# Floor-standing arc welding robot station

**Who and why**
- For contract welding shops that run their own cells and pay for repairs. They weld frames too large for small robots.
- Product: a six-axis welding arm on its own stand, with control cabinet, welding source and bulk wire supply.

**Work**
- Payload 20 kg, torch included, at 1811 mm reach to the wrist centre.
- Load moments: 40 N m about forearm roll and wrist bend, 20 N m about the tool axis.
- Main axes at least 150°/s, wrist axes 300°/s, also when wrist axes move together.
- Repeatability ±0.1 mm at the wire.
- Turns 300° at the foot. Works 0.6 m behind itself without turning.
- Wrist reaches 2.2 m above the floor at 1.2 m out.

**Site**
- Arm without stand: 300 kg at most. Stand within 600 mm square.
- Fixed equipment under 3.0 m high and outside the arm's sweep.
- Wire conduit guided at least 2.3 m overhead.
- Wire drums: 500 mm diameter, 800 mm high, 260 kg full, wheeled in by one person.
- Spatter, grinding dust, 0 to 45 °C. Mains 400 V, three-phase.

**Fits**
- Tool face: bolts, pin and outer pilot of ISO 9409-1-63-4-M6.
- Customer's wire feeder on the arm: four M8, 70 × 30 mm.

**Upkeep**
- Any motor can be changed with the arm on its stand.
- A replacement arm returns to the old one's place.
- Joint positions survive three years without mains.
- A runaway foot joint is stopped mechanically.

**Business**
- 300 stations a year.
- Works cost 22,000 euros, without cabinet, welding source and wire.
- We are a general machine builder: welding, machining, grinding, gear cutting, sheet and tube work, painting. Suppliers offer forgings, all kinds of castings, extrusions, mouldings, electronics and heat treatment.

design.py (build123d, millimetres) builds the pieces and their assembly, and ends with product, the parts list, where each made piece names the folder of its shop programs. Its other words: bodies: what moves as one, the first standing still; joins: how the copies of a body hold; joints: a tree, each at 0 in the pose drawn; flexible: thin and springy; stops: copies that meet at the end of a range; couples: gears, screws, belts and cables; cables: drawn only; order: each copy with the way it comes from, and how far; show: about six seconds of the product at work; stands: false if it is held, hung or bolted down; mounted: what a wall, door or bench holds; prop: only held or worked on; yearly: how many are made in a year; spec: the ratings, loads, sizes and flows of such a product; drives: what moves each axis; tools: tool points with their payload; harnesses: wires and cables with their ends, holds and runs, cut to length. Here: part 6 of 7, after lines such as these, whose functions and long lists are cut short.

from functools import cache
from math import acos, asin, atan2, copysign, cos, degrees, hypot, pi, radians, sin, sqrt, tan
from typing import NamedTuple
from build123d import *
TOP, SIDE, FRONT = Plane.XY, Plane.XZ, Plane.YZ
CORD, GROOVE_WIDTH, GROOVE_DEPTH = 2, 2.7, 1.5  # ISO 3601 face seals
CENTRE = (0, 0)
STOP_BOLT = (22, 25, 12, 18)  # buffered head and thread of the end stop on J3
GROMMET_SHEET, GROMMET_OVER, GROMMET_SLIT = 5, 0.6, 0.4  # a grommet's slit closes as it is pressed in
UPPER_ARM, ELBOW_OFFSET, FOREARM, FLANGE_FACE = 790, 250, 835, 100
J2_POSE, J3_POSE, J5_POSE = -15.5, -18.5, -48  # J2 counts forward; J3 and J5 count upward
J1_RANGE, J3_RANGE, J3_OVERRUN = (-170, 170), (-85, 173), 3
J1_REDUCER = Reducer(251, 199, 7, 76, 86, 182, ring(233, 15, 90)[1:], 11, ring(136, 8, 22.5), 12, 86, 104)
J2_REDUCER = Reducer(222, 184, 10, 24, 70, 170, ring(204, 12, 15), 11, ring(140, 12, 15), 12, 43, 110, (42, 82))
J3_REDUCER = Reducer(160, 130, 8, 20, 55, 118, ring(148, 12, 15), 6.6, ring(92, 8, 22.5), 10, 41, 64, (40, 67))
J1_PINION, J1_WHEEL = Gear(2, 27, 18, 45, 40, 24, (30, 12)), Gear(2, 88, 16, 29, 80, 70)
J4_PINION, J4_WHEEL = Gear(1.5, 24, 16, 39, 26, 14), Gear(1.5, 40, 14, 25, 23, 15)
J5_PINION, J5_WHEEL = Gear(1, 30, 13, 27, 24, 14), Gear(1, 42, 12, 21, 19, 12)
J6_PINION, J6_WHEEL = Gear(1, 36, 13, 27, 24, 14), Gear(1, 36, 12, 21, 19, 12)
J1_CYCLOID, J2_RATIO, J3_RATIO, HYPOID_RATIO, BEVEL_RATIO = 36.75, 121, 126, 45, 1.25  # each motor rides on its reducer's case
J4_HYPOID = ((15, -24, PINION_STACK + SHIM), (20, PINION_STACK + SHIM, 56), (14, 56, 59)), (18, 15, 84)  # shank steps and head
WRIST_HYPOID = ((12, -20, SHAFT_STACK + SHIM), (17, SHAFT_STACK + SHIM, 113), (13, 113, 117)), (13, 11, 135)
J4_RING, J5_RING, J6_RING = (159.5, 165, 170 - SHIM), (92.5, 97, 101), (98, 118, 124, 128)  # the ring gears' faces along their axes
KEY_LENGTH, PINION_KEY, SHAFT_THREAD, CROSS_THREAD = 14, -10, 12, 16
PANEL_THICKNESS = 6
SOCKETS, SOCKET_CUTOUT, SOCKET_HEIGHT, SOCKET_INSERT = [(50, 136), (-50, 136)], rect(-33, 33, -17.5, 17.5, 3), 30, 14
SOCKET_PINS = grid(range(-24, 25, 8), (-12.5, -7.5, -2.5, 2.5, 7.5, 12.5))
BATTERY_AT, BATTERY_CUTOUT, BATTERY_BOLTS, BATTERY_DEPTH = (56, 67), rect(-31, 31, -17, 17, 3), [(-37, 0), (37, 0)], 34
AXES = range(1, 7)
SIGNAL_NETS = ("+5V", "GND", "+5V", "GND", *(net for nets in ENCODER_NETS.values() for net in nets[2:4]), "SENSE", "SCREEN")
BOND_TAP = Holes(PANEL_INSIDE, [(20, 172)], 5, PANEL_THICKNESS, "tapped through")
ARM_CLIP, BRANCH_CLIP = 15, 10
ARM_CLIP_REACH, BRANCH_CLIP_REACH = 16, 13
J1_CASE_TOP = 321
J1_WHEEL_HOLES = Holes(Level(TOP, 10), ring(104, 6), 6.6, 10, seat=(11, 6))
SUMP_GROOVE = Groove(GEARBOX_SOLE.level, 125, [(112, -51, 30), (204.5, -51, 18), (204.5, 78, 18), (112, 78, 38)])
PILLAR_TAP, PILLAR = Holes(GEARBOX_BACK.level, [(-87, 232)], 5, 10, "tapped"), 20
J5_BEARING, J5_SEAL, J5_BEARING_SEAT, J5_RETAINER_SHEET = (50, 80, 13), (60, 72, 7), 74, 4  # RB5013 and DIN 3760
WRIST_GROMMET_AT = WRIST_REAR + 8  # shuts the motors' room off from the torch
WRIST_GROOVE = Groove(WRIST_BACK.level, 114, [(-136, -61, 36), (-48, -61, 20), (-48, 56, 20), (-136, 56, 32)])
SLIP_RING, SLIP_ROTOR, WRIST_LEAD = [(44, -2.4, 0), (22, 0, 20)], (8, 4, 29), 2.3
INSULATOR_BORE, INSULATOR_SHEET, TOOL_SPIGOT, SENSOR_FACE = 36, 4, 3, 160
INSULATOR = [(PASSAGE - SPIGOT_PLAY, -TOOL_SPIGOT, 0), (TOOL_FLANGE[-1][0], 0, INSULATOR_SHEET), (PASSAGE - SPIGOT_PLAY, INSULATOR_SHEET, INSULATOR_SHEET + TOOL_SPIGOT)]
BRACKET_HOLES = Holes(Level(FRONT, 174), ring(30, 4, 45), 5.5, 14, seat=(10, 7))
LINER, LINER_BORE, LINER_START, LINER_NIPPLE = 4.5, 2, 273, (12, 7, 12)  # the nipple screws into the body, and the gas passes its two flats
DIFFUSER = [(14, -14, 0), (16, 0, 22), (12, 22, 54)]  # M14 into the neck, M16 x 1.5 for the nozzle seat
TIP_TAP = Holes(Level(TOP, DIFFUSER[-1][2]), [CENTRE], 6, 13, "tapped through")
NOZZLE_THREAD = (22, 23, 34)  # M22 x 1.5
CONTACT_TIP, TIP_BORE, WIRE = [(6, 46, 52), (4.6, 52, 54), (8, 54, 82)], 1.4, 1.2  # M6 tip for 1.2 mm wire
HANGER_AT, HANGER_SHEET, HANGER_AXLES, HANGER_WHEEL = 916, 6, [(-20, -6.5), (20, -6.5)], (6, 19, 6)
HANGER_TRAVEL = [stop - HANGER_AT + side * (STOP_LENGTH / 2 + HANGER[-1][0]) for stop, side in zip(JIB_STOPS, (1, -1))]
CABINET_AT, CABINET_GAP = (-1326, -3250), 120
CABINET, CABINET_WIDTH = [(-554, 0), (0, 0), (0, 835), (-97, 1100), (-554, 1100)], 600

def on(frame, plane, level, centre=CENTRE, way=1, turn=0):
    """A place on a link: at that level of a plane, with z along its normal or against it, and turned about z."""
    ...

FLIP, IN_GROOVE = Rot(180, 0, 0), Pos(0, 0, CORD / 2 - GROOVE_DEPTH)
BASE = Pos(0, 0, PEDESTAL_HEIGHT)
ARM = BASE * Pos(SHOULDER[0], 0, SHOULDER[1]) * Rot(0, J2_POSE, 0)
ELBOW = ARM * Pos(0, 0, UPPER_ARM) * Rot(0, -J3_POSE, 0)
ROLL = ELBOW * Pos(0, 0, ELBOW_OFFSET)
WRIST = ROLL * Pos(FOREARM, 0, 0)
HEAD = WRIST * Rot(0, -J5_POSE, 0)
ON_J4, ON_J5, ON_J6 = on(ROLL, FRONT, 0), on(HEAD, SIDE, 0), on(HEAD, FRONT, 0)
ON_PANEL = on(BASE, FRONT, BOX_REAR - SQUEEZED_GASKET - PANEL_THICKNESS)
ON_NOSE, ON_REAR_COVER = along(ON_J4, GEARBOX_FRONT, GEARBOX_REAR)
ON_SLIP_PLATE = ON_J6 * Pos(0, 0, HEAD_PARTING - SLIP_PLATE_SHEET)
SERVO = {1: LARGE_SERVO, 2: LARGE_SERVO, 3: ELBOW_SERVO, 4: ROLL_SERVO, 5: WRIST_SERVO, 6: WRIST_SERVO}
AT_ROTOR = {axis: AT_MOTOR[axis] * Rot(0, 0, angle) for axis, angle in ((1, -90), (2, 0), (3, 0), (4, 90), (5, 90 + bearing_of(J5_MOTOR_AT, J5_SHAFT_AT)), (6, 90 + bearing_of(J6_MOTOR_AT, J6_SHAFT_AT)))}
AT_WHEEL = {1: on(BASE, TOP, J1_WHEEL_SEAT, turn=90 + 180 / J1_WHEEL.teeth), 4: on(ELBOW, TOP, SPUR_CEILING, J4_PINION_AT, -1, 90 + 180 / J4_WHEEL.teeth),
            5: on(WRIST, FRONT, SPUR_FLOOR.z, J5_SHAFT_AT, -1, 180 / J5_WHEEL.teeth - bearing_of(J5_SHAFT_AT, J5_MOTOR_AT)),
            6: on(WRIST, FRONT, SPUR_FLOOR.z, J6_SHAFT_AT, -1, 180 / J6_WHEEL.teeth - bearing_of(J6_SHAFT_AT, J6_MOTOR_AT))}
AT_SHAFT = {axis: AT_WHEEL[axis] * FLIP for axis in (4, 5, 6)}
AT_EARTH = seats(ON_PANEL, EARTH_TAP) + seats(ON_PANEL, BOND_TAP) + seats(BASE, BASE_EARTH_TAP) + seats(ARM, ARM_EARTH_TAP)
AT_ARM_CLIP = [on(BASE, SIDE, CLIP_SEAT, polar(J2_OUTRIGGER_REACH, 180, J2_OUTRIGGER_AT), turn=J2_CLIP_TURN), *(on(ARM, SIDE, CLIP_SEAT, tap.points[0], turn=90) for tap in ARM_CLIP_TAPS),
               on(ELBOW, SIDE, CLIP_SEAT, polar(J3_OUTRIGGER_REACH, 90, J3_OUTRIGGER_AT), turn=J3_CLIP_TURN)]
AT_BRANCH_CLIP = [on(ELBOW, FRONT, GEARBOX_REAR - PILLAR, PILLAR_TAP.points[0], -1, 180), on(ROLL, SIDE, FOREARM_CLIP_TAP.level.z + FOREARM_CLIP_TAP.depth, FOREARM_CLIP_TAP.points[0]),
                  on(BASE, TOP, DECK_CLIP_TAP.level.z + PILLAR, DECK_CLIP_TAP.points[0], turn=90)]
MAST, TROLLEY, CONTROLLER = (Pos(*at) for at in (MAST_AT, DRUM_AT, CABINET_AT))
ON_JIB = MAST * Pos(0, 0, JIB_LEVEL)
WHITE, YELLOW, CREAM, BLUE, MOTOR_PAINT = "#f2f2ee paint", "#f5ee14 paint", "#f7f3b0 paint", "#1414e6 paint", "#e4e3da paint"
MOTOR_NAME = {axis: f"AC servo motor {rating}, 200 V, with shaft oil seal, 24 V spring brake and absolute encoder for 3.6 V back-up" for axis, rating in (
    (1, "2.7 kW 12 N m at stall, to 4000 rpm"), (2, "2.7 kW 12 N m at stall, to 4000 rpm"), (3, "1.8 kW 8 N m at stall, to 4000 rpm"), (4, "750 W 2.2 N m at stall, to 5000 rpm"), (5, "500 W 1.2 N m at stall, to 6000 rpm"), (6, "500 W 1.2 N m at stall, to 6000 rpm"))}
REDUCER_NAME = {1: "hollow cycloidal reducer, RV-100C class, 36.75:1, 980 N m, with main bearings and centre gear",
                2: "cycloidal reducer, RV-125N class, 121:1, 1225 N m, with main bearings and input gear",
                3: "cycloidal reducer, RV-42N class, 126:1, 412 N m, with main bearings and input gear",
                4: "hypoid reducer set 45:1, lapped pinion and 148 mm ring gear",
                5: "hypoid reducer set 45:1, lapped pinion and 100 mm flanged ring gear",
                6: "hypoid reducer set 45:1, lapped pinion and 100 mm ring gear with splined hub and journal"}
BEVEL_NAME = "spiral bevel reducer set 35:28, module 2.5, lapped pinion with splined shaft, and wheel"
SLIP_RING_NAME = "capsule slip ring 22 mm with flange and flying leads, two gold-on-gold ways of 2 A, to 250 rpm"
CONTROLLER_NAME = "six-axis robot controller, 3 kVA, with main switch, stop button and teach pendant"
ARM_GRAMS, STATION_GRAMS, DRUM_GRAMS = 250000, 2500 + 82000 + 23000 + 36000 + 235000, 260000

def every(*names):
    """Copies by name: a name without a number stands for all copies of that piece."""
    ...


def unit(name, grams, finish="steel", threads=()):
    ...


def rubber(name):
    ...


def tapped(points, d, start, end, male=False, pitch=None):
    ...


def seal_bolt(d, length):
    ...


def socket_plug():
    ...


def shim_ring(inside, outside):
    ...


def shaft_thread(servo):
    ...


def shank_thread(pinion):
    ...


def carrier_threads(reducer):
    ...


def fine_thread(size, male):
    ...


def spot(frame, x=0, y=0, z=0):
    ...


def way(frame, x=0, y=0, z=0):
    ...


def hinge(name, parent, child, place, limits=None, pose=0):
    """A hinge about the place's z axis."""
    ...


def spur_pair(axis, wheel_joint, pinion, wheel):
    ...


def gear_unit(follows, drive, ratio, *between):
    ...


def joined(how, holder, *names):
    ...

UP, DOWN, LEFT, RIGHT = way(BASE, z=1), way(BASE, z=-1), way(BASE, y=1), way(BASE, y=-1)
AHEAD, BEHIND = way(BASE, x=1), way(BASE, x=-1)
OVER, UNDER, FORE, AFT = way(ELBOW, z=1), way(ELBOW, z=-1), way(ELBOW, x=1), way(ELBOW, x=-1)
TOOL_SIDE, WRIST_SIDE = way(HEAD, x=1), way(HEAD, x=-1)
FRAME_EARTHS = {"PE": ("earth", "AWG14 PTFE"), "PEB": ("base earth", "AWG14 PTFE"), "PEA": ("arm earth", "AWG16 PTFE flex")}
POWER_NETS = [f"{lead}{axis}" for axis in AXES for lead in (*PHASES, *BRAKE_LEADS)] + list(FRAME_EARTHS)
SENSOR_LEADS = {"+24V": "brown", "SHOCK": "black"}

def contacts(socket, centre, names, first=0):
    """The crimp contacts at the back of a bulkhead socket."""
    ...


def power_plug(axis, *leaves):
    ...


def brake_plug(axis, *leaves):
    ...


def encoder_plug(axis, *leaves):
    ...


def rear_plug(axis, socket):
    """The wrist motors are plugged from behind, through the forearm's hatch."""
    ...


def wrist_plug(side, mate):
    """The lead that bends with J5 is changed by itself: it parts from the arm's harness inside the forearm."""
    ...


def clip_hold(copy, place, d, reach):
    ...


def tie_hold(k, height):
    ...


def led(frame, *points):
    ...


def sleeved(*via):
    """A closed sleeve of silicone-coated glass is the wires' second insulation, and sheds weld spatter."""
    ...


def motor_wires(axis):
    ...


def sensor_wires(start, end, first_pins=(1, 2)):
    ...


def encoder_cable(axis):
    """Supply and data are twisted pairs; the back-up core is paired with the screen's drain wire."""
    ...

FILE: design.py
def cabinet_lead(name, neighbour, side, kind, d, amps):
    """A cable across the gap between the controller and the unit beside it."""
    ends = {end: {"on": copy, "by": "mould", "at": spot(CONTROLLER, -250, side * (CABINET_WIDTH / 2 + gap), 120), "out": way(CONTROLLER, y=side * out)}
            for end, copy, gap, out in (("controller", "Cabinet-1", 0, 1), ("unit", neighbour, CABINET_GAP, -1))}
    return {"name": name, "ends": ends, "runs": [["unit", CABINET_GAP, "controller"]], "cables": [{"kind": kind, "d": d, "from": "unit", "to": "controller", "amps": amps}]}


HARNESSES = [
    {"name": "Arm", "after": "Clip screw-6",
     "ends": {"power": contacts("Power socket-1", SOCKETS[0], POWER_NETS), "board": {"board": "Encoder board-1", "ref": "J1"},
              "earth": {"on": "Earth screw-2", "by": "ring M5", "at": spot(ON_PANEL, *BOND_TAP.points[0], PANEL_THICKNESS), "out": RIGHT, "row": AHEAD},
              "base earth": {"on": "Earth screw-3", "by": "ring M5", "at": spot(AT_EARTH[2]), "out": RIGHT, "row": BEHIND},
              "arm earth": {"on": "Earth screw-4", "by": "ring M5", "at": spot(AT_EARTH[3]), "out": way(ARM, z=1), "row": RIGHT},
              "motor 1": power_plug(1, 0, 0, -1), "brake 1": brake_plug(1, 1, 0, 0), "encoder 1": encoder_plug(1, 1, 0, -1),
              "motor 2": power_plug(2, 0, -1, 0), "brake 2": brake_plug(2, 1, 1, 0), "encoder 2": encoder_plug(2, -1, -1, 0),
              "motor 3": power_plug(3, 1, -2, 0), "encoder 3": encoder_plug(3, 2, -1, 0),
              "motor 4": power_plug(4, -1, 0, 0), "encoder 4": encoder_plug(4, -1, 0, 0),
              "motor 5": rear_plug(5, 0), "encoder 5": rear_plug(5, 1),
              "motor 6": rear_plug(6, 0), "encoder 6": rear_plug(6, 1),
              "stop input": contacts("Signal socket-1", SOCKETS[1], SENSOR_LEADS, len(SOCKET_PINS) - len(SENSOR_LEADS)),
              "wrist": wrist_plug(-1, "Wrist lead.arm")},
     "holds": {"base": tie_hold(1, 54), "waist": tie_hold(2, 78), "elbow": {"tie": "Clip pillar-3", "at": spot(ELBOW, 94, -46, -7), "along": way(ELBOW, -0.3, 1, -0.3)},
               **{f"arm {k}": clip_hold(f"Arm clip-{k}", place, ARM_CLIP, ARM_CLIP_REACH) for k, place in enumerate(AT_ARM_CLIP, 1)},
               **{name: clip_hold(f"Branch clip-{k + 1}", AT_BRANCH_CLIP[k], BRANCH_CLIP, BRANCH_CLIP_REACH) for k, name in enumerate(("gearbox", "forearm", "deck"))}},
     "runs": [sleeved("power", 240, *led(BASE, (-85, 42, 115), (-68, 22, 55), (-35, 5, 24)), "base"), ["board", 185, *led(BASE, (-88, -28, 66), (-66, -20, 36), (-35, -8, 24)), "base"],
              ["earth", 275, *led(BASE, (-110, -12, 155), (-75, -2, 80), (-35, 0, 28)), "base"], ["base earth", 275, *led(BASE, (-100, 35, 165), (-62, 10, 90), (-30, 0, 32)), "base"],
              ["stop input", 235, *led(BASE, (-90, -20, 125), (-70, -8, 70), (-35, 0, 28)), "base"],
              # Its wires lie loose in the sleeve. They twist over 400 mm along J1 and 470 mm along J4, by 425 degrees a metre at most, and bend in a loop over J2 and J3
              sleeved("base", 402, "waist"),
              sleeved("waist", 500, *led(BASE, (-13, -18, 510), (-40, -60, 510), (-65, -98, 485), (-72, -108, 420), (-68, -150, 388), (-55, -195, 340), (-20, -226, 312), (22, -230, 322)), "arm 1"),
              sleeved("arm 1", 470, "arm 2", 400, "arm 3", 480, "arm 4"), ["arm 2", 60, *led(ARM, (-18, -225, 230)), "arm earth"],
              sleeved("arm 4", 250, *led(ELBOW, (170, -224, 190), (140, -195, 235), (104, -135, 245)), "gearbox", 568, *led(ROLL, (112, -14, 0), (150, 0, 0), (240, 0, 0), (420, 8, 0)), "forearm"),
              sleeved("waist", 235, *led(BASE, (20, -14, 508), (56, -14, 490), (82, -12, 425)), "deck"),
              sleeved("arm 4", 410, *led(ELBOW, (178, -208, 178), (160, -155, 192), (115, -128, 150), (102, -122, 70), (102, -105, 22), (100, -70, 10)), "elbow"),
              # Branches to the motors
              sleeved("deck", 350, *led(BASE, (90, 150, 420), (55, 215, 465), (8, 230, 510)), "motor 1"),
              sleeved("deck", 255, *led(BASE, (92, 160, 405), (65, 210, 416)), "brake 1"),
              ["deck", 355, *led(BASE, (84, 140, 440), (62, 180, 520), (48, 186, 580)), "encoder 1"],
              sleeved("deck", 125, "motor 2"), sleeved("deck", 205, *led(BASE, (125, 75, 398), (185, 55, 420)), "brake 2"), ["deck", 195, *led(BASE, (108, 130, 445)), "encoder 2"],
              sleeved("elbow", 205, *led(ELBOW, (80, -5, -25), (56, 15, -60), (36, 25, -95)), "motor 3"),
              ["elbow", 225, *led(ELBOW, (80, 20, -25), (60, 65, -54), (50, 98, -68)), "encoder 3"],
              sleeved("elbow", 150, *led(ELBOW, (92, 35, -12)), "motor 4"), ["elbow", 140, *led(ELBOW, (94, 15, -30)), "encoder 4"],
              *(sleeved("forearm", 240, *led(ROLL, (617, -2, z / 2), (590, -27, z), (510, -25, 1.5 * z)), f"motor {axis}") for axis, z in ((5, 20), (6, -20))),
              *(["forearm", 240, *led(ROLL, (620, -4, z / 2), (590, -33, z), (520, -32, 2 * z)), f"encoder {axis}"] for axis, z in ((5, 10), (6, -10))),
              ["forearm", 140, *led(ROLL, (600, 30, 16), (580, 38, 24)), "wrist"]],
     "wires": [*(wire for axis in AXES for wire in motor_wires(axis)), *(["PE", f"power.{pin}", f"{end}.1", f"{size} green-yellow"] for pin, (end, size) in FRAME_EARTHS.items()),
               *sensor_wires("stop input", "wrist", SENSOR_LEADS)],
     "cables": [encoder_cable(axis) for axis in AXES]},
    {"name": "Wrist lead", "after": "Head screw-4",
     "ends": {"arm": wrist_plug(1, "Arm.wrist"), "ring": {"on": "Slip ring-1", "by": "lead", "at": spot(ON_SLIP_PLATE, z=SLIP_RING[0][1]), "out": WRIST_SIDE, "row": LEFT}},
     "holds": {"grommet": {"by": "Wrist grommet-1", "at": spot(WRIST, WRIST_GROMMET_AT + GROMMET_SHEET / 2), "along": FORE}},
     "runs": [sleeved("arm", 250, *led(ROLL, (460, 32, 34), (490, 20, 44), (590, 4, 34), (630, 0, 6)), "grommet", 270, *led(WRIST, (-90, 30, 35)), "ring")], "wires": sensor_wires("arm", "ring")},
    # It turns with the flange; its slack lets the plug out of the bore
    {"name": "Sensor lead", "after": "Tool dowel-1",
     "ends": {"rotor": {"on": "Slip ring rotor-1", "by": "lead", "at": spot(ON_SLIP_PLATE, z=SLIP_ROTOR[2]), "out": TOOL_SIDE, "row": LEFT},
              "sensor": {"on": "Shock sensor-1", "by": "M8 3", "at": spot(HEAD, FLANGE_FACE + INSULATOR[-1][2] + 1), "out": WRIST_SIDE}},
     "runs": [["rotor", 100, *led(HEAD, (53, 13, 0), (58, 0, 15), (63, -15, 0), (68, 0, -13)), "sensor"]], "wires": sensor_wires("rotor", "sensor")},
    {"name": "Signal lead", "after": "Board screw-4",
     "ends": {"socket": contacts("Signal socket-1", SOCKETS[1], [str(pin + 1) for pin in range(len(SIGNAL_NETS))]), "board": {"board": "Encoder board-1", "ref": "J2"}},
     "runs": [{"via": ["socket", 75, "board"], "cover": "twisted"}],
     "wires": [[net, f"socket.{pin}", f"board.{pin}", "AWG24 PTFE " + (("black", "red") if pin < 5 else ("brown", "white"))[pin % 2], 0.3 if pin < 5 else 0.02] for pin, net in enumerate(SIGNAL_NETS, 1)]},
    {"name": "Battery lead", "after": "Board screw-4",
     "ends": {"box": {"on": "Battery box-1", "by": "lead", "at": spot(ON_PANEL, BATTERY_AT[0] - 20, BATTERY_AT[1] - 6, BATTERY_DEPTH), "out": AHEAD, "row": UP},
              "board": {"board": "Encoder board-1", "ref": "J3"}},
     "runs": [["box", 115, "board"]],
     "wires": [["CELL", "box.1", "board.1", "AWG24 red", 0.006], ["GND", "box.2", "board.2", "AWG24 black", 0.006]]},
    # The mains come up out of a floor duct between transformer and controller
    {"name": "Mains lead",
     "ends": {"unit": {"on": "Transformer-1", "by": "mould", "at": spot(CONTROLLER, -120, CABINET_WIDTH / 2 + CABINET_GAP, 140), "out": RIGHT},
              "mains": {"by": "open", "at": spot(CONTROLLER, -120, CABINET_WIDTH / 2 + 20, 8), "out": UP}},
     "runs": [["mains", 190, "unit"]], "cables": [{"kind": "4x2.5 mains cable, three phases and earth", "d": 12, "from": "mains", "to": "unit", "amps": 8}]},
    cabinet_lead("Supply lead", "Transformer-1", 1, "4x4 cable", 12, 15), cabinet_lead("Welder link", "Welder-1", -1, "Cat6", 6, 0.1),
]

product = {
    "name": "Six-axis arc welding robot with pedestal, mast and wire drum",
    "yearly": 300,
    "pieces": {
        "Floor plate": {"folder": "floor_plate", "material": "mild steel S235", "finish": BLUE},
        "Column": {"folder": "column", "material": "mild steel S235", "finish": BLUE},
        "Top plate": {"folder": "top_plate", "material": "mild steel S235", "finish": BLUE},
        "Foot dowel": {"bought": "ISO2338 12x26"},
        "Base": {"folder": "base", "material": "cast iron", "finish": WHITE},
        "Foot bolt": {"bought": "ISO4762 M16x35"},
        "Cable pipe": {"folder": "cable_pipe", "material": "steel C45", "finish": "blackened steel"},
        "Pipe screw": {"bought": "ISO4762 M4x12"},
        "Base cover": {"folder": "base_cover", "material": "mild steel S235", "finish": "zinc steel"},
        "Base cover screw": {"bought": "ISO7380 M5x12"},
        "Panel gasket": {"folder": "panel_gasket", "material": "rubber NBR", "finish": "black rubber"},
        "Connector plate": {"folder": "connector_plate", "material": "mild steel S235", "finish": "dark grey paint"},
        "Panel screw": {"bought": "ISO4762 M5x16"},
        "Power socket": unit("modular heavy-duty bulkhead socket size 10B with pins: 21 of 16 A 500 V for phases and frame earths, 18 of 10 A 160 V for brakes and motor earths", 260, "dark grey paint"),
        "Signal socket": unit("heavy-duty bulkhead socket size 10B with 42 gold female contacts, 250 V 10 A", 250, "dark grey paint"),
        "Socket screw": {"bought": "ISO4762 M4x8"},
        "Battery box": unit("panel battery drawer with a 3.6 V lithium cell ER26500, 8.5 Ah", 150, "white plastic"),
        "Battery box screw": {"bought": "ISO4762 M4x8"},
        "Earth washer": unit("wedge-locking washer pair for M5", 0.5, "zinc steel"),
        "Earth screw": {"bought": "ISO4762 M5x8"},
        "Board spacer": unit("nickel-plated brass spacer 3.2 x 6 x 8", 1.4, "nickel"),
        "Encoder board": {"folder": "encoder_board", "material": "FR4", "finish": "green plastic"},
        "Board screw": {"bought": "ISO4762 M3x14"},
        "Tie bracket": {"folder": "tie_bracket", "material": "mild steel S235", "finish": "zinc steel"},
        "Base tie screw": {"bought": "ISO4762 M5x12"},
        "Pipe O ring": {"bought": "ORING 67x2", "material": "rubber NBR"},
        "Stop post": {"folder": "stop_post", "material": "structural steel S355", "finish": WHITE},
        "Post screw": {"bought": "ISO4762 M12x60"},  # class 12.9
        "Post dowel": unit("hardened dowel pin ISO 8734, 16 x 40", 63),
        "Stop pin": {"folder": "stop_pin", "material": "alloy steel 42CrMo4", "finish": "blackened steel"},
        "Stop bolt": unit("stop bolt M12 class 12.9, head 22 x 25 with a bonded urethane sleeve", 70, "light grey plastic", tapped([CENTRE], STOP_BOLT[2], 0, -STOP_BOLT[3], male=True)) | {"material": "alloy steel 42CrMo4"},
        "J1 outlet plug": socket_plug(),
        "J1 reducer case": unit(REDUCER_NAME[1], 10400, WHITE),
        "J1 main bearing": unit(REDUCER_NAME[1], 600),
        "J1 case O ring": {"bought": "ORING 201x2", "material": "rubber NBR"},
        "J1 case screw": {"bought": "ISO4762 M10x90"},
        "J1 reducer carrier": unit(REDUCER_NAME[1], 4800, threads=carrier_threads(J1_REDUCER)),
        "J1 cycloid stage": unit(REDUCER_NAME[1], 3000, "blackened steel"),
        "J1 carrier O ring": {"bought": "ORING 104x2", "material": "rubber NBR"},
        "J1 carrier screw": {"bought": "ISO4762 M12x45"},
        "J1 centre gear": unit(REDUCER_NAME[1], 600, threads=tapped(J1_WHEEL_HOLES.points, 6, 0, -9)),
        "J1 wheel": {"folder": "j1_wheel", "material": "case-hardening steel 16MnCr5", "finish": "steel"},
        "J1 wheel screw": {"bought": "ISO4762 M6x18"},
        "J1 wheel bearing inner": unit("ball bearing 6816 C3, 80 x 100 x 10", 60),
        "J1 wheel bearing outer": unit("ball bearing 6816 C3, 80 x 100 x 10", 90),
        "J1 bearing spring": unit("wave spring for a 100 mm bearing seat, 4.5 high when free, about 200 N at 3", 7.5, "blackened steel") | {"material": "spring steel", "flexible": True},
        "J1 gear bearing inner": unit("ball bearing 6816 C3, 80 x 100 x 10", 60),
        "J1 gear bearing outer": unit("ball bearing 6816 C3, 80 x 100 x 10", 90),
        "Turret": {"folder": "turret", "material": "ductile iron", "finish": WHITE},
        "J1 pipe seal": rubber("radial shaft seal 65 x 85 x 10 NBR"),
        "Waist grommet": {"folder": "waist_grommet", "material": "rubber NBR", "finish": "black rubber"},
        "Grease plug": seal_bolt(8, 10),
        "Turret tie screw": {"bought": "ISO4762 M5x12"},
        "Shoulder outrigger": {"folder": "shoulder_outrigger", "material": "mild steel S235", "finish": "zinc steel"},
        "Shoulder outrigger screw": {"bought": "ISO4762 M6x16"},
        "J1 motor": unit(MOTOR_NAME[1], 2380, MOTOR_PAINT),
        "J1 stator": unit(MOTOR_NAME[1], 5880, "copper"),
        "J1 brake": unit(MOTOR_NAME[1], 2100, "blackened steel"),
        "J1 encoder": unit(MOTOR_NAME[1], 280, "black plastic"),
        "J1 encoder cap": unit(MOTOR_NAME[1], 140, MOTOR_PAINT),
        "J1 motor bearing": unit(MOTOR_NAME[1], 140),
        "J1 motor seal": rubber(MOTOR_NAME[1]),
        "J1 rotor": unit(MOTOR_NAME[1], 2940, threads=shaft_thread(SERVO[1])),
        "J1 motor O ring": {"bought": "ORING 113x2", "material": "rubber NBR"},
        "J1 motor screw": {"bought": "ISO4762 M8x25"},
        "J1 pinion": {"folder": "j1_pinion", "material": "case-hardening steel 16MnCr5", "finish": "steel"},
        "J1 pinion washer": unit("hardened washer 9 x 28 x 5, C45 at 45 HRC", 22),
        "J1 pinion screw": {"bought": "ISO4762 M8x20"},
        "J2 reducer case": unit(REDUCER_NAME[2], 4760, WHITE),
        "J2 main bearing": unit(REDUCER_NAME[2], 420),
        "J2 case O ring": {"bought": "ORING 186x2", "material": "rubber NBR"},
        "J2 case screw": {"bought": "ISO4762 M10x40"},
        "J2 reducer carrier": unit(REDUCER_NAME[2], 5320, threads=carrier_threads(J2_REDUCER)),
        "J2 cycloid stage": unit(REDUCER_NAME[2], 2660, "blackened steel"),
        "J2 carrier O ring": {"bought": "ORING 110x2", "material": "rubber NBR"},
        "J2 carrier washer": unit("hardened washer ISO 7092 for M12", 3),
        "J2 carrier screw": {"bought": "ISO4762 M12x35"},
        "J2 motor": unit(MOTOR_NAME[2], 2380, MOTOR_PAINT),
        "J2 stator": unit(MOTOR_NAME[2], 5880, "copper"),
        "J2 brake": unit(MOTOR_NAME[2], 2100, "blackened steel"),
        "J2 encoder": unit(MOTOR_NAME[2], 280, "black plastic"),
        "J2 encoder cap": unit(MOTOR_NAME[2], 140, MOTOR_PAINT),
        "J2 motor bearing": unit(MOTOR_NAME[2], 140),
        "J2 motor seal": rubber(MOTOR_NAME[2]),
        "J2 rotor": unit(MOTOR_NAME[2], 2940, threads=shaft_thread(SERVO[2])),
        "J2 motor O ring": {"bought": "ORING 113x2", "material": "rubber NBR"},
        "J2 motor screw": {"bought": "ISO4762 M8x25"},
        "J2 input gear": unit(REDUCER_NAME[2], 420),
        "J2 draw bolt": {"bought": "ISO4762 M8x65"},
        "Upper arm": {"folder": "upper_arm", "material": "aluminium A356", "finish": WHITE},
        "Stop buffer": {"bought": "urethane buffer sleeve 29 x 54 x 24, 90 Shore A", "material": "rubber PU", "finish": "light grey plastic"},
        "Arm plug": seal_bolt(8, 10),
        "J3 reducer case": unit(REDUCER_NAME[3], 2040, WHITE),
        "J3 main bearing": unit(REDUCER_NAME[3], 180),
        "J3 case O ring": {"bought": "ORING 132x2", "material": "rubber NBR"},
        "Stop ring": {"folder": "stop_ring", "material": "structural steel S355", "finish": "zinc steel"},
        "J3 case screw": {"bought": "ISO4762 M6x45"},
        "J3 inlet plug": socket_plug(),
        "J3 reducer carrier": unit(REDUCER_NAME[3], 2280, threads=carrier_threads(J3_REDUCER)),
        "J3 cycloid stage": unit(REDUCER_NAME[3], 1140, "blackened steel"),
        "J3 carrier O ring": {"bought": "ORING 64x2", "material": "rubber NBR"},
        "J3 carrier washer": unit("hardened washer ISO 7092 for M10", 2),
        "J3 carrier screw": {"bought": "ISO4762 M10x35"},
        "J3 motor": unit(MOTOR_NAME[3], 1700, MOTOR_PAINT),
        "J3 stator": unit(MOTOR_NAME[3], 4200, "copper"),
        "J3 brake": unit(MOTOR_NAME[3], 1500, "blackened steel"),
        "J3 encoder": unit(MOTOR_NAME[3], 200, "black plastic"),
        "J3 encoder cap": unit(MOTOR_NAME[3], 100, MOTOR_PAINT),
        "J3 motor bearing": unit(MOTOR_NAME[3], 100),
        "J3 motor seal": rubber(MOTOR_NAME[3]),
        "J3 rotor": unit(MOTOR_NAME[3], 2100, threads=shaft_thread(SERVO[3])),
        "J3 motor O ring": {"bought": "ORING 113x2", "material": "rubber NBR"},
        "J3 motor screw": {"bought": "ISO4762 M8x25"},
        "J3 input gear": unit(REDUCER_NAME[3], 180),
        "J3 draw bolt": {"bought": "ISO4762 M8x50"},
        "Elbow housing": {"folder": "elbow_housing", "material": "aluminium A356", "finish": WHITE},
        "Motor cover": {"folder": "motor_cover", "material": "steel DC01", "finish": WHITE},
        "Hose guide": {"folder": "hose_guide", "material": "steel DC01", "finish": WHITE},
        "Cover stay": {"folder": "cover_stay", "material": "mild steel S235", "finish": WHITE},
        "Stay washer": {"bought": "ISO7089 M5"},
        "Stay screw": {"bought": "ISO4762 M5x25"},
        "Motor cover screw": {"bought": "ISO7380 M4x10"},
        "Elbow outrigger": {"folder": "elbow_outrigger", "material": "mild steel S235", "finish": "zinc steel"},
        "Elbow outrigger screw": {"bought": "ISO4762 M6x20"},
        "Gearbox": {"folder": "gearbox", "material": "aluminium A356", "finish": WHITE},
        "Gearbox screw": {"bought": "ISO4762 M8x55"},
        "Gearbox dowel": {"bought": "ISO2338 6x16"},
        "J4 oil gauge": unit("oil sight glass M12 with seal", 18, "clear", tapped([CENTRE], 12, 0, -12, male=True)),
        "J4 filler plug": seal_bolt(10, 12),
        "J4 drain plug": unit("magnetic drain plug M12 with seal", 20, "zinc steel", tapped([CENTRE], 12, 0, -12, male=True)),
        "Sump O ring": rubber(f"O-ring {SUMP_GROOVE.inside} x {CORD} NBR"),
        "Gearbox nose": {"folder": "gearbox_nose", "material": "aluminium A356", "finish": WHITE},
        "Nose O ring": {"bought": "ORING 165x2", "material": "rubber NBR"},
        "Nose screw": {"bought": "ISO4762 M6x65"},
        "Spindle retainer": {"folder": "spindle_retainer", "material": "structural steel S355", "finish": "blackened steel"},
        "Spindle retainer screw": {"bought": "ISO4762 M5x16"},
        "J4 rear seal": rubber("radial shaft seal 85 x 100 x 9 NBR"),
        "J4 front seal": rubber("radial shaft seal 110 x 130 x 8 NBR"),
        "Gearbox cover": {"folder": "gearbox_cover", "material": "aluminium A356", "finish": WHITE},
        "Gearbox cover screw": {"bought": "ISO4762 M5x50"},
        "Gearbox grommet": rubber("slit slide-in grommet for an 18 mm notch and a 10 mm cable"),
        "Pinion retainer": {"folder": "pinion_retainer", "material": "mild steel S235", "finish": "blackened steel"},
        "Pinion retainer screw": {"bought": "ISO7380 M5x16"},
        "J4 motor": unit(MOTOR_NAME[4], 493, MOTOR_PAINT),
        "J4 stator": unit(MOTOR_NAME[4], 1218, "copper"),
        "J4 brake": unit(MOTOR_NAME[4], 435, "blackened steel"),
        "J4 encoder": unit(MOTOR_NAME[4], 58, "black plastic"),
        "J4 encoder cap": unit(MOTOR_NAME[4], 29, MOTOR_PAINT),
        "J4 motor bearing": unit(MOTOR_NAME[4], 29),
        "J4 motor seal": rubber(MOTOR_NAME[4]),
        "J4 rotor": unit(MOTOR_NAME[4], 609, threads=shaft_thread(SERVO[4])),
        "J4 motor O ring": {"bought": "ORING 73x2", "material": "rubber NBR"},
        "J4 motor screw": {"bought": "ISO4762 M5x16"},
        "J4 pinion": {"folder": "j4_pinion", "material": "case-hardening steel 16MnCr5", "finish": "steel"},
        "J4 pinion washer": unit("hardened washer 5.5 x 18 x 3, C45 at 45 HRC", 5.4),
        "J4 pinion screw": {"bought": "ISO4762 M5x12"},
        "J4 wheel": {"folder": "j4_wheel", "material": "case-hardening steel 16MnCr5", "finish": "steel"},
        "J4 wheel washer": unit("hardened washer 5.5 x 18 x 3, C45 at 45 HRC", 5.4),
        "J4 wheel screw": {"bought": "ISO4762 M5x12"},
        "J4 hypoid pinion": unit(REDUCER_NAME[4], 180, threads=shank_thread(J4_HYPOID)),
        "J4 shaft shim": unit("shim ring 15 x 19 x 0.5, from a set of 0.1 to 1", 0.4),
        "J4 wheel key": unit("parallel key DIN 6885 A 5 x 5 x 14", 2),
        "J4 shaft bearing inner": unit("double-row angular contact bearing 3202, 15 x 35 x 15.9", 26),
        "J4 shaft bearing outer": unit("double-row angular contact bearing 3202, 15 x 35 x 15.9", 40),
        "J4 bearing inner": unit("angular contact bearing 71820, 100 x 125 x 13, paired back to back", 124),
        "J4 bearing outer": unit("angular contact bearing 71820, 100 x 125 x 13, paired back to back", 186),
        "J4 seat shim": shim_ring(27, 35),
        "J4 inner shim": {"folder": "j4_inner_shim", "material": "steel DC01", "finish": "steel"},
        "J4 outer shim": {"folder": "j4_outer_shim", "material": "steel DC01", "finish": "steel"},
        "Spindle": {"folder": "spindle", "material": "steel C45", "finish": "blackened steel"},
        "J4 ring gear": unit(REDUCER_NAME[4], 700),
        "J4 ring screw": {"bought": "ISO4762 M5x12"},
        "J4 ring shim": {"folder": "j4_ring_shim", "material": "steel DC01", "finish": "steel"},
        "Forearm": {"folder": "forearm", "material": "aluminium A356", "finish": WHITE},
        "Forearm O ring": {"bought": "ORING 82x2", "material": "rubber NBR"},
        "Wear sleeve": unit("hard stainless wear sleeve for a 110 mm seal journal", 10),
        "Forearm screw": {"bought": "ISO4762 M6x60"},
        "Hatch gasket": {"folder": "hatch_gasket", "material": "rubber NBR", "finish": "black rubber"},
        "Forearm cover": {"folder": "forearm_cover", "material": "aluminium 5052-H32", "finish": WHITE},
        "Forearm cover screw": {"bought": "ISO7380 M4x10"},
        "Motor plate": {"folder": "motor_plate", "material": "aluminium 6061-T6", "finish": WHITE},
        "Motor plate screw": {"bought": "ISO4762 M5x20"},
        "Wrist body": {"folder": "wrist_body", "material": "aluminium A356", "finish": WHITE},
        "Wrist O ring": rubber(f"O-ring {WRIST_GROOVE.inside} x {CORD} NBR"),
        "Wrist screw": {"bought": "ISO4762 M8x40"},
        "Wrist dowel": {"bought": "ISO2338 6x24"},
        "Shaft retainer": {"folder": "shaft_retainer", "material": "structural steel S355", "finish": "blackened steel"},
        "Shaft retainer screw": {"bought": "ISO4762 M5x12"},
        "Wrist gasket": {"folder": "wrist_gasket", "material": "rubber NBR", "finish": "black rubber"},
        "Wrist cover": {"folder": "wrist_cover", "material": "aluminium 6061-T6", "finish": WHITE},
        "Cover bearing": unit("drawn cup needle bearing with closed end BK 3012", 28),
        "Wrist plug": socket_plug(),
        "Wrist grommet": {"folder": "wrist_grommet", "material": "rubber NBR", "finish": "black rubber"},
        "Wrist cover screw": {"bought": "ISO7380 M4x12"},
        "Wrist oil gauge": unit("oil sight glass M12 with seal", 18, "clear", tapped([CENTRE], 12, 0, -12, male=True)),
        "J5 motor": unit(MOTOR_NAME[5], 289, MOTOR_PAINT),
        "J5 stator": unit(MOTOR_NAME[5], 714, "copper"),
        "J5 brake": unit(MOTOR_NAME[5], 255, "blackened steel"),
        "J5 encoder": unit(MOTOR_NAME[5], 34, "black plastic"),
        "J5 encoder cap": unit(MOTOR_NAME[5], 17, MOTOR_PAINT),
        "J5 motor bearing": unit(MOTOR_NAME[5], 17),
        "J5 motor seal": rubber(MOTOR_NAME[5]),
        "J5 rotor": unit(MOTOR_NAME[5], 357, threads=shaft_thread(SERVO[5])),
        "J5 motor O ring": {"bought": "ORING 53x2", "material": "rubber NBR"},
        "J5 motor screw": {"bought": "ISO4762 M4x12"},
        "J5 pinion": {"folder": "j5_pinion", "material": "case-hardening steel 16MnCr5", "finish": "steel"},
        "J5 pinion washer": unit("hardened washer 5.5 x 18 x 3, C45 at 45 HRC", 5.4),
        "J5 pinion screw": {"bought": "ISO4762 M5x12"},
        "J5 wheel": {"folder": "j5_wheel", "material": "case-hardening steel 16MnCr5", "finish": "steel"},
        "J5 wheel washer": unit("hardened washer 5.5 x 18 x 3, C45 at 45 HRC", 5.4),
        "J5 wheel screw": {"bought": "ISO4762 M5x12"},
        "J5 hypoid pinion": unit(REDUCER_NAME[5], 215, threads=shank_thread(WRIST_HYPOID)),
        "J5 shaft shim": unit("shim ring 12 x 16 x 0.5, from a set of 0.1 to 1", 0.4),
        "J5 wheel key": unit("parallel key DIN 6885 A 4 x 4 x 14", 2),
        "J5 shaft bearing inner": unit("double-row angular contact bearing 3001, 12 x 28 x 12", 12),
        "J5 shaft bearing outer": unit("double-row angular contact bearing 3001, 12 x 28 x 12", 18),
        "J5 needle bearing": unit("needle bearing NK 17/16", 24),
        "J5 seat shim": shim_ring(20, 28),
        "J5 seal": rubber("radial shaft seal 60 x 72 x 7 NBR"),
        "J5 outer shim": shim_ring(72, 80),
        "J5 inner shim": shim_ring(50, 62),
        "J5 retainer": {"folder": "j5_retainer", "material": "structural steel S355", "finish": "blackened steel"},
        "J5 bearing outer": unit("crossed roller bearing RB5013, 50 x 80 x 13", 160),
        "J5 bearing screw": {"bought": "ISO10642 M4x12"},
        "J5 bearing inner": unit("crossed roller bearing RB5013, 50 x 80 x 13", 110),
        "J5 hub": {"folder": "j5_hub", "material": "steel C45", "finish": "blackened steel"},
        "Hub O ring": {"bought": "ORING 80x2", "material": "rubber NBR"},
        "J5 ring shim": {"folder": "j5_ring_shim", "material": "steel DC01", "finish": "steel"},
        "J5 ring gear": unit(REDUCER_NAME[5], 400),
        "J5 ring screw": {"bought": "ISO4762 M5x16"},
        "J5 ring dowel": unit("hardened dowel pin ISO 8734, 6 x 14", 3.1),
        "Wrist head": {"folder": "wrist_head", "material": "aluminium A356", "finish": YELLOW},
        "Head screw": {"bought": "ISO4762 M6x30"},
        "Head plug": socket_plug(),
        "J6 motor": unit(MOTOR_NAME[6], 289, MOTOR_PAINT),
        "J6 stator": unit(MOTOR_NAME[6], 714, "copper"),
        "J6 brake": unit(MOTOR_NAME[6], 255, "blackened steel"),
        "J6 encoder": unit(MOTOR_NAME[6], 34, "black plastic"),
        "J6 encoder cap": unit(MOTOR_NAME[6], 17, MOTOR_PAINT),
        "J6 motor bearing": unit(MOTOR_NAME[6], 17),
        "J6 motor seal": rubber(MOTOR_NAME[6]),
        "J6 rotor": unit(MOTOR_NAME[6], 357, threads=shaft_thread(SERVO[6])),
        "J6 motor O ring": {"bought": "ORING 53x2", "material": "rubber NBR"},
        "J6 motor screw": {"bought": "ISO4762 M4x12"},
        "J6 pinion": {"folder": "j6_pinion", "material": "case-hardening steel 16MnCr5", "finish": "steel"},
        "J6 pinion washer": unit("hardened washer 5.5 x 18 x 3, C45 at 45 HRC", 5.4),
        "J6 pinion screw": {"bought": "ISO4762 M5x12"},
        "J6 wheel": {"folder": "j6_wheel", "material": "case-hardening steel 16MnCr5", "finish": "steel"},
        "J6 wheel washer": unit("hardened washer 5.5 x 18 x 3, C45 at 45 HRC", 5.4),
        "J6 wheel screw": {"bought": "ISO4762 M5x12"},
        "J6 hypoid pinion": unit(REDUCER_NAME[6], 215, threads=shank_thread(WRIST_HYPOID)),
        "J6 shaft shim": unit("shim ring 12 x 16 x 0.5, from a set of 0.1 to 1", 0.4),
        "J6 wheel key": unit("parallel key DIN 6885 A 4 x 4 x 14", 2),
        "J6 shaft bearing inner": unit("double-row angular contact bearing 3001, 12 x 28 x 12", 12),
        "J6 shaft bearing outer": unit("double-row angular contact bearing 3001, 12 x 28 x 12", 18),
        "J6 needle bearing": unit("needle bearing NK 17/16", 24),
        "J6 seat shim": shim_ring(20, 28),
        "Cross shaft bearing inner": unit("double-row angular contact bearing 3004, 20 x 42 x 16", 36),
        "Cross shaft bearing outer": unit("double-row angular contact bearing 3004, 20 x 42 x 16", 54),
        "Cross seat shim": shim_ring(34, 42),
        "Cross retainer": {"folder": "cross_retainer", "material": "mild steel S235", "finish": "blackened steel"},
        "Cross retainer screw": {"bought": "ISO7380 M4x10"},
        "Bevel pinion": unit(BEVEL_NAME, 470, threads=tapped([CENTRE], 6, J6_RING[2] - 1, J6_RING[2] - 1 - CROSS_THREAD)),
        "Cross shaft spacer": unit("hardened sleeve IR 20 x 25 x 26.5", 37),
        "Cross shaft shim": unit("shim ring 20 x 24 x 0.5, from a set of 0.1 to 1", 0.5),
        "J6 ring gear": unit(REDUCER_NAME[6], 550),
        "J6 ring washer": unit("hardened washer 6.6 x 22 x 4, C45 at 45 HRC", 11),
        "J6 ring screw": {"bought": "ISO4762 M6x16"},
        "J6 rear seal": rubber("radial shaft seal 55 x 65 x 5 NBR"),
        "Cap O ring": {"bought": "ORING 101x1.5", "material": "rubber NBR"},
        "Bearing cap": {"folder": "bearing_cap", "material": "steel C45", "finish": "blackened steel"},
        "Bearing cap screw": {"bought": "ISO4762 M4x16"},
        "J6 front seal": rubber("radial shaft seal 80 x 92 x 7 NBR"),
        "J6 bearing inner": unit("crossed roller bearing RB7013, 70 x 100 x 13", 140),
        "J6 bearing outer": unit("crossed roller bearing RB7013, 70 x 100 x 13", 210),
        "J6 outer shim": shim_ring(92, 100),
        "J6 inner shim": shim_ring(70, 80),
        "Tool flange": {"folder": "tool_flange", "material": "steel C45", "finish": "nickel"},
        "Bevel shim": {"folder": "bevel_shim", "material": "steel DC01", "finish": "steel"},
        "Bevel wheel": unit(BEVEL_NAME, 530),
        "Bevel wheel screw": {"bought": "ISO4762 M4x16"},
        "Bevel wheel dowel": unit("hardened dowel pin ISO 8734, 4 x 12", 1.2),
        "Slip ring plate": {"folder": "slip_ring_plate", "material": "mild steel S235", "finish": YELLOW},
        "Slip plate screw": {"bought": "ISO7380 M4x10"},
        "Slip ring": unit(SLIP_RING_NAME, 20, "black plastic"),
        "Slip ring screw": {"bought": "ISO7380 M4x6"},
        "Slip ring rotor": unit(SLIP_RING_NAME, 4, "black plastic"),
        "Slip ring driver": {"folder": "slip_ring_driver", "material": "rubber NBR", "finish": "black rubber"},
        "Tool dowel": unit("insulating dowel pin of zirconia, 6 x 16", 2.7, "white ceramic"),
        "Insulating disc": {"folder": "insulating_disc", "material": "phenolic laminate", "finish": "black plastic"},
        "Shock sensor": unit("torch shock sensor with bellows and insulated bolt seats", 620, "aluminium", tapped(BRACKET_HOLES.points, 5, SENSOR_FACE, SENSOR_FACE - 14)),
        "Sensor screw": {"bought": "ISO4762 M6x25"},
        "Torch bracket": {"folder": "torch_bracket", "material": "aluminium 6061-T6", "finish": "aluminium"},
        "Bracket screw": {"bought": "ISO4762 M5x25"},
        "Bracket dowel": {"bought": "ISO2338 5x12"},
        "Torch dowel": {"bought": "ISO2338 4x12"},
        "Clamp screw": {"bought": "ISO4762 M6x35"},
        "Torch body": {"folder": "torch_body", "material": "brass C360", "finish": "brass"},
        "Swan neck": {"folder": "swan_neck", "material": "copper", "finish": "copper"},
        "Torch jacket": {"folder": "torch_jacket", "material": "phenolic laminate", "finish": "light grey plastic"},
        "Neck sleeve": {"bought": "glass-braided silicone insulating sleeve, 1 mm wall, stretched over 20", "material": "silicone", "finish": "white plastic"},
        "Neck liner": unit("coiled steel neck liner 2 x 4.5 for 1.2 mm wire, with M12 nipple", 24, threads=tapped([CENTRE], LINER_NIPPLE[0], LINER_START, LINER_START + LINER_NIPPLE[2], male=True)) | {"flexible": True},
        "Gas diffuser": unit("screw-in gas diffuser and M6 tip holder, a wear part", 44, "brass",
                             tapped([CENTRE], *DIFFUSER[0], male=True) + fine_thread(DIFFUSER[1], True) + tapped([CENTRE], TIP_TAP.d, TIP_TAP.level.z, TIP_TAP.level.z - TIP_TAP.depth)),

        "Nozzle seat": unit("nozzle insulator of silicone-bonded mica between two brass threads, for 500 C, a wear part", 48, "black ceramic", fine_thread(DIFFUSER[1], False) + fine_thread(NOZZLE_THREAD, True)),
        "Contact tip": unit("contact tip M6 for 1.2 mm wire", 13, "copper", tapped([CENTRE], 6, CONTACT_TIP[0][2], CONTACT_TIP[0][1], male=True)),
        "Gas nozzle": {"folder": "gas_nozzle", "material": "copper", "finish": "copper", "threads": fine_thread(NOZZLE_THREAD, False)},
        "Arm clip": unit(f"rubber-lined cable clip DIN 3016, {ARM_CLIP} mm", 12, "black rubber"),
        "Branch clip": unit(f"rubber-lined cable clip DIN 3016, {BRANCH_CLIP} mm", 9, "black rubber"),
        "Clip screw": {"bought": "ISO4762 M5x10"},
        "Clip pillar": unit("hexagon pillar M5 x 20", 8, "zinc steel", tapped([CENTRE], 5, 0, -8, male=True) + tapped([CENTRE], 5, PILLAR, PILLAR - 11)),
        "Mast foot": {"folder": "mast_foot", "material": "mild steel S235", "finish": CREAM},
        "Lower mast": {"folder": "lower_mast", "material": "mild steel S235", "finish": CREAM},
        "Mast gusset": {"folder": "mast_gusset", "material": "mild steel S235", "finish": CREAM},
        "Upper mast": {"folder": "upper_mast", "material": "mild steel S235", "finish": YELLOW},
        "Mast cap": unit("ribbed end cap for 48.3 mm pipe", 9, "black plastic"),
        "Mast screw": {"bought": "ISO4017 M6x10"},
        "Mast collar": {"folder": "mast_collar", "material": "mild steel S235", "finish": YELLOW},
        "Collar screw": {"bought": "ISO4026 M6x6"},
        "Thrust washer": {"folder": "thrust_washer", "material": "acetal (POM)", "finish": "black plastic"},
        "Jib sleeve": {"folder": "jib_sleeve", "material": "aluminium 6061-T6", "finish": YELLOW},
        "Jib rail": {"folder": "jib_rail", "material": "aluminium 6061-T6", "finish": YELLOW},
        "Conduit guard": {"folder": "conduit_guard", "material": "aluminium 5052-H32", "finish": WHITE},
        "Stop clamp": {"folder": "stop_clamp", "material": "mild steel S235", "finish": "zinc steel"},
        "Stop block": {"folder": "stop_block", "material": "mild steel S235", "finish": "zinc steel"},
        "Stop screw": {"bought": "ISO7380 M6x20"},
        "Hanger": {"folder": "hanger", "material": "mild steel S235", "finish": "#e01818 paint"},
        "Hanger axle": {"bought": "ISO2338 6x30"},
        "Hanger roller": {"bought": "BEARING 626"},
        "Trolley stop": {"folder": "trolley_stop", "material": "mild steel S235", "finish": YELLOW},
        "Trolley deck": {"folder": "trolley_deck", "material": "mild steel S235", "finish": WHITE},
        "Drum ring": {"folder": "drum_ring", "material": "mild steel S235", "finish": WHITE},
        "Trolley handle": {"folder": "trolley_handle", "material": "mild steel S235", "finish": WHITE},
        "Handle gusset": {"folder": "handle_gusset", "material": "mild steel S235", "finish": WHITE},
        "Castor fork": unit("braked plate castor 75 mm, 120 kg", 400, "zinc steel"),
        "Castor wheel": unit("braked plate castor 75 mm, 120 kg", 140, "white plastic"),
        "Castor screw": {"bought": "ISO7380 M6x12"},
        "Wire drum": unit("fibreboard drum with 250 kg of 1.2 mm welding wire", DRUM_GRAMS, WHITE) | {"prop": True},
        "Drum hood": unit("pay-off hood for a 500 mm wire drum", 1400, "light grey plastic"),
        "Cabinet": unit(CONTROLLER_NAME, 118600, WHITE),
        "Main switch": unit(CONTROLLER_NAME, 250, "grey plastic"),
        "Door lock": unit(CONTROLLER_NAME, 80, "black plastic"),
        "Stop button": unit(CONTROLLER_NAME, 70, "#8a1410 plastic"),
        "Pendant": unit(CONTROLLER_NAME, 1000, "light grey plastic"),
        "Transformer": unit("three-phase supply transformer 400 V to 200 V, 7.5 kVA, fused, in its earthed case", 70000, WHITE),
        "Welder": unit("inverter welding power source 350 A", 45000, "light grey paint")},
    # The trolley is parked: its castors roll and swivel, but count to the base
    "bodies": {
        "base": every(
            "Floor plate-1", "Column-1", "Top plate-1", "Base-1", "Foot bolt", "Cable pipe-1", "Pipe screw", "Connector plate-1", "Panel screw", "Power socket-1",
            "Signal socket-1", "Socket screw", "Battery box-1", "Battery box screw", *every("Earth washer")[:3], *every("Earth screw")[:3], "Board spacer", "Encoder board-1",
            "Board screw", "Tie bracket-1", "Base tie screw", "Pipe O ring-1", "J1 reducer carrier-1", "J1 cycloid stage-1", "J1 carrier O ring-1",
            "J1 carrier screw", "J1 gear bearing outer-1", "J1 outlet plug-1", "Stop post-1", "Post screw", "Post dowel-1", "Foot dowel", "Base cover-1", "Base cover screw", "Panel gasket-1",
            "Mast foot-1", "Lower mast-1", "Mast gusset", "Upper mast-1", "Mast cap-1", "Mast screw", "Mast collar", "Collar screw",
            "Thrust washer-1", "Trolley stop-1", "Trolley deck-1", "Drum ring-1", "Trolley handle-1", "Handle gusset", "Castor fork", "Castor wheel", "Castor screw", "Wire drum-1",
            "Drum hood-1", "Cabinet-1", "Main switch-1", "Door lock-1", "Stop button-1", "Pendant-1", "Transformer-1", "Welder-1"),
        "turret": every(
            "J1 reducer case-1", "J1 main bearing", "J1 case O ring-1", "J1 case screw", "J1 wheel bearing outer-1", "Turret-1", "J1 pipe seal-1", "Grease plug",
            "Tie bracket-2", "Turret tie screw", "Shoulder outrigger-1", "Shoulder outrigger screw", "J1 motor-1", "J1 stator-1", "J1 brake-1", "J1 encoder-1",
            "J1 encoder cap-1", "J1 motor bearing", "J1 motor seal-1", "J1 motor O ring-1", "J1 motor screw", "J2 reducer case-1", "J2 main bearing", "J2 case O ring-1",
            "J2 case screw", "J2 motor-1", "J2 stator-1", "J2 brake-1", "J2 encoder-1", "J2 encoder cap-1", "J2 motor bearing", "J2 motor seal-1", "J2 motor O ring-1",
            "J2 motor screw", "Arm clip-1", "Branch clip-3", "Clip screw-1", "Clip screw-7", "Clip pillar-2", "Stop pin-1", "J1 bearing spring-1", "Waist grommet-1"),
        "upper arm": every(
            "J2 reducer carrier-1", "J2 cycloid stage-1", "J2 carrier O ring-1", "J2 carrier washer", "J2 carrier screw", "Upper arm-1", "Stop buffer-1",
            "Arm plug", "J3 reducer carrier-1", "J3 cycloid stage-1", "J3 carrier O ring-1", "J3 carrier washer", "J3 carrier screw", "Arm clip-2", "Arm clip-3",
            "Clip screw-2", "Clip screw-3", "Stop bolt-1", "Stop pin-2", "Earth washer-4", "Earth screw-4"),
        "elbow": every(
            "J3 reducer case-1", "J3 main bearing", "J3 case O ring-1", "J3 case screw", "J3 motor-1", "J3 stator-1", "J3 brake-1", "J3 encoder-1",
            "J3 encoder cap-1", "J3 motor bearing", "J3 motor seal-1", "J3 motor O ring-1", "J3 motor screw", "Elbow housing-1", "Motor cover-1", "Hose guide-1", "Cover stay-1",
            "Stay washer", "Stay screw", "Motor cover screw", "Elbow outrigger-1", "Elbow outrigger screw", "Gearbox-1", "Gearbox screw", "Gearbox dowel",
            "J4 oil gauge-1", "J4 filler plug-1", "J4 drain plug-1", "Sump O ring-1", "Gearbox nose-1", "Nose O ring-1", "Nose screw", "Spindle retainer-1",
            "Spindle retainer screw", "J4 rear seal-1", "J4 front seal-1", "Gearbox cover-1", "Gearbox cover screw", "Pinion retainer-1", "Pinion retainer screw",
            "J4 motor-1", "J4 stator-1", "J4 brake-1", "J4 encoder-1", "J4 encoder cap-1", "J4 motor bearing", "J4 motor seal-1", "J4 motor O ring-1", "J4 motor screw",
            "J4 shaft bearing outer", "J4 bearing outer", "Arm clip-4", "Branch clip-1", "Clip screw-4", "Clip screw-5", "Clip pillar-1", "Clip pillar-3",
            "Stop ring-1", "J3 inlet plug-1", "J4 seat shim-1", "J4 outer shim-1", "Gearbox grommet-1"),
        "forearm": every(
            "J4 bearing inner", "Spindle-1", "J4 ring gear-1", "J4 ring screw", "J4 ring shim-1", "Forearm-1", "Forearm O ring-1", "Wear sleeve-1",
            "Forearm screw", "Forearm cover-1", "Forearm cover screw", "Motor plate-1", "Motor plate screw", "Wrist body-1", "Wrist O ring-1", "Wrist screw",
            "Wrist dowel", "Shaft retainer-1", "Shaft retainer screw", "Wrist gasket-1", "Wrist cover-1", "Wrist cover screw", "Wrist oil gauge-1", "J5 motor-1",
            "J5 stator-1", "J5 brake-1", "J5 encoder-1", "J5 encoder cap-1", "J5 motor bearing", "J5 motor seal-1", "J5 motor O ring-1", "J5 motor screw", "J5 shaft bearing outer",
            "J5 needle bearing-1", "J5 seal-1", "J5 bearing outer-1", "J5 bearing screw", "J6 motor-1", "J6 stator-1", "J6 brake-1", "J6 encoder-1",
            "J6 encoder cap-1", "J6 motor bearing", "J6 motor seal-1", "J6 motor O ring-1", "J6 motor screw", "J6 shaft bearing outer", "J6 needle bearing-1", "Branch clip-2",
            "Clip screw-6", "J4 inner shim-1", "J5 seat shim-1", "J6 seat shim-1", "J5 outer shim-1", "J5 retainer-1", "Cover bearing-1", "Wrist plug-1",
            "Hatch gasket-1", "Wrist grommet-1"),
        "head": every(
            "J5 bearing inner-1", "J5 hub-1", "Hub O ring-1", "J5 ring shim-1", "J5 ring gear-1", "J5 ring screw", "Wrist head-1", "Head screw",
            "Cross shaft bearing outer", "J6 rear seal-1", "Cap O ring-1", "Bearing cap-1", "Bearing cap screw", "J6 front seal-1", "J6 bearing outer-1",
            "J5 inner shim-1", "J5 ring dowel", "Cross seat shim-1", "Cross retainer-1", "Cross retainer screw", "Head plug-1", "J6 outer shim-1",
            "Slip ring plate-1", "Slip plate screw", "Slip ring-1", "Slip ring screw"),
        "flange": every(
            "J6 bearing inner-1", "Tool flange-1", "Bevel shim-1", "Bevel wheel-1", "Bevel wheel screw", "Insulating disc-1", "Shock sensor-1", "Sensor screw",
            "Torch bracket-1", "Bracket screw", "Clamp screw", "Torch body-1", "Swan neck-1", "Torch jacket-1", "Neck sleeve-1", "Neck liner-1", "Gas diffuser-1",
            "Nozzle seat-1", "Contact tip-1", "Gas nozzle-1", "Bevel wheel dowel", "Tool dowel-1", "Bracket dowel-1", "Torch dowel-1", "J6 inner shim-1",
            "Slip ring rotor-1", "Slip ring driver-1"),
        "J1 centre gear": every(
            "J1 centre gear-1", "J1 wheel-1", "J1 wheel screw", "J1 wheel bearing inner-1", "J1 gear bearing inner-1"),
        "J1 rotor": every(
            "J1 rotor-1", "J1 pinion-1", "J1 pinion washer-1", "J1 pinion screw-1"),
        "J2 rotor": every(
            "J2 rotor-1", "J2 input gear-1", "J2 draw bolt-1"),
        "J3 rotor": every(
            "J3 rotor-1", "J3 input gear-1", "J3 draw bolt-1"),
        "J4 rotor": every(
            "J4 rotor-1", "J4 pinion-1", "J4 pinion washer-1", "J4 pinion screw-1"),
        "J4 shaft": every(
            "J4 wheel-1", "J4 wheel washer-1", "J4 wheel screw-1", "J4 hypoid pinion-1", "J4 shaft shim-1", "J4 wheel key-1", "J4 shaft bearing inner"),
        "J5 rotor": every(
            "J5 rotor-1", "J5 pinion-1", "J5 pinion washer-1", "J5 pinion screw-1"),
        "J5 shaft": every(
            "J5 wheel-1", "J5 wheel washer-1", "J5 wheel screw-1", "J5 hypoid pinion-1", "J5 shaft shim-1", "J5 wheel key-1", "J5 shaft bearing inner"),
        "J6 rotor": every(
            "J6 rotor-1", "J6 pinion-1", "J6 pinion washer-1", "J6 pinion screw-1"),
        "J6 shaft": every(
            "J6 wheel-1", "J6 wheel washer-1", "J6 wheel screw-1", "J6 hypoid pinion-1", "J6 shaft shim-1", "J6 wheel key-1", "J6 shaft bearing inner"),
        "cross shaft": every(
            "Cross shaft bearing inner", "Bevel pinion-1", "Cross shaft spacer-1", "Cross shaft shim", "J6 ring gear-1", "J6 ring washer-1", "J6 ring screw-1"),
        "jib": every(
            "Jib sleeve-1", "Jib rail-1", "Conduit guard-1", "Stop clamp", "Stop block", "Stop screw"),
        "hanger": every(
            "Hanger-1", "Hanger axle", "Hanger roller")},
    "joins": [
        # MIG fillet welds
        *joined("weld", "Column", "Floor plate", "Top plate"), *joined("weld", "Mast foot", "Lower mast", "Mast gusset"), *joined("weld", "Lower mast", "Mast gusset"),
        *joined("weld", "Jib sleeve", "Jib rail", "Conduit guard"), *joined("weld", "Trolley deck", "Drum ring", "Trolley handle", "Handle gusset"),
        *joined("weld", "Trolley handle", "Handle gusset"), *joined("weld", "Motor cover", "Hose guide", "Cover stay"),
        # Silver brazed with a flame, not soft soldered
        *joined("solder", "Swan neck", "Torch body"),
        # The jacket is glued in a jig that sets its notch in the plane of the neck's bend
        *joined("glue", "Torch body", "Torch jacket"), *joined("clamp", "Torch bracket", "Torch jacket"), *joined("press", "Swan neck", "Neck sleeve"), *joined("press", "Forearm", "Wear sleeve"),
        *joined("press", "Turret", "J1 pipe seal"), *joined("press", "Gearbox", "J4 rear seal"), *joined("press", "Gearbox nose", "J4 front seal"),
        *joined("press", "Wrist body", "J5 seal", "J5 needle bearing", "J6 needle bearing"), *joined("press", "Wrist head", "J6 rear seal"), *joined("press", "Bearing cap", "J6 front seal"),
        *joined("press", "J1 wheel", "J1 wheel bearing inner"), *joined("press", "Wrist cover", "Cover bearing"),
        *joined("press", "J1 centre gear", "J1 gear bearing inner"), *joined("press", "J1 reducer carrier", "J1 gear bearing outer"),
        *joined("press", "J5 hub", "J5 ring dowel"), *joined("press", "Tool flange", "Bevel wheel dowel"), *joined("press", "Torch bracket", "Bracket dowel", "Torch dowel"),
        *joined("press", "Top plate", "Foot dowel"), *joined("press", "Base", "Post dowel"), *joined("press", "Turret", "Stop pin-1", "Waist grommet"),
        *joined("press", "Upper arm", "Stop pin-2"), *joined("press", "Stop pin-2", "Stop buffer"),
        *joined("press", "Wrist body", "Wrist grommet"), *joined("press", "Slip ring driver", "Tool flange", "Slip ring rotor"),
        *joined("press", "Hanger", "Hanger axle"), *joined("press", "Hanger axle-1", "Hanger roller-1", "Hanger roller-2"), *joined("press", "Hanger axle-2", "Hanger roller-3", "Hanger roller-4"),
        *joined("press", "Upper mast", "Mast cap"), *joined("rests", "Trolley deck", "Wire drum"), *joined("rests", "Wire drum", "Drum hood")],
    "joints": [
        hinge("J1", "base", "turret", on(BASE, TOP, J1_CASE_TOP), J1_RANGE),
        hinge("J2", "turret", "upper arm", on(ARM, SIDE, 0, way=-1), (-100, 160), J2_POSE),
        hinge("J3", "upper arm", "elbow", on(ELBOW, SIDE, 0), J3_RANGE, J3_POSE),
        hinge("J4", "elbow", "forearm", ON_NOSE, (-200, 200)),
        hinge("J5", "forearm", "head", ON_J5, (-180, 180), J5_POSE),
        hinge("J6", "head", "flange", ON_J6 * Pos(0, 0, FLANGE_FACE), (-450, 450)),
        hinge("J1 centre gear", "turret", "J1 centre gear", AT_WHEEL[1] * FLIP),
        *(hinge(f"J{axis} rotor", link, f"J{axis} rotor", AT_ROTOR[axis]) for axis, link in enumerate(("turret", "turret", "elbow", "elbow", "forearm", "forearm"), 1)),
        *(hinge(f"J{axis} shaft", link, f"J{axis} shaft", AT_SHAFT[axis]) for axis, link in enumerate(("elbow", "forearm", "forearm"), 4)),
        hinge("cross shaft", "head", "cross shaft", ON_J5 * Pos(0, 0, J5_BEARING_SEAT)),
        hinge("jib", "base", "jib", ON_JIB),
        {"name": "hanger", "type": "slide", "on": "jib", "moves": "hanger", "at": spot(ON_JIB, HANGER_AT), "axis": AHEAD, "range": HANGER_TRAVEL}],
    "stops": [{"joint": "hanger", "at": end, "between": ["Hanger-1", block]} for end, block in zip(HANGER_TRAVEL, every("Stop block"))],
    "couples": [
        gear_unit("J1 centre gear", "J1", J1_CYCLOID, "J1 centre gear", "J1 reducer carrier"), spur_pair(1, "J1 centre gear", J1_PINION, J1_WHEEL),
        gear_unit("J2 rotor", "J2", -J2_RATIO, "J2 input gear", "J2 reducer carrier"),
        gear_unit("J3 rotor", "J3", -J3_RATIO, "J3 input gear", "J3 reducer carrier"),
        gear_unit("J4 shaft", "J4", HYPOID_RATIO, "J4 hypoid pinion", "J4 ring gear"), spur_pair(4, "J4 shaft", J4_PINION, J4_WHEEL),
        gear_unit("J5 shaft", "J5", HYPOID_RATIO, "J5 hypoid pinion", "J5 ring gear"), spur_pair(5, "J5 shaft", J5_PINION, J5_WHEEL),
        gear_unit("cross shaft", "J6", -BEVEL_RATIO, "Bevel pinion", "Bevel wheel"),
        # The cross shaft is carried round by J5, so the J6 motor must follow J5 as well; only its share of J6 is coupled
        gear_unit("J6 shaft", "cross shaft", -HYPOID_RATIO, "J6 hypoid pinion", "J6 ring gear"), spur_pair(6, "J6 shaft", J6_PINION, J6_WHEEL)],
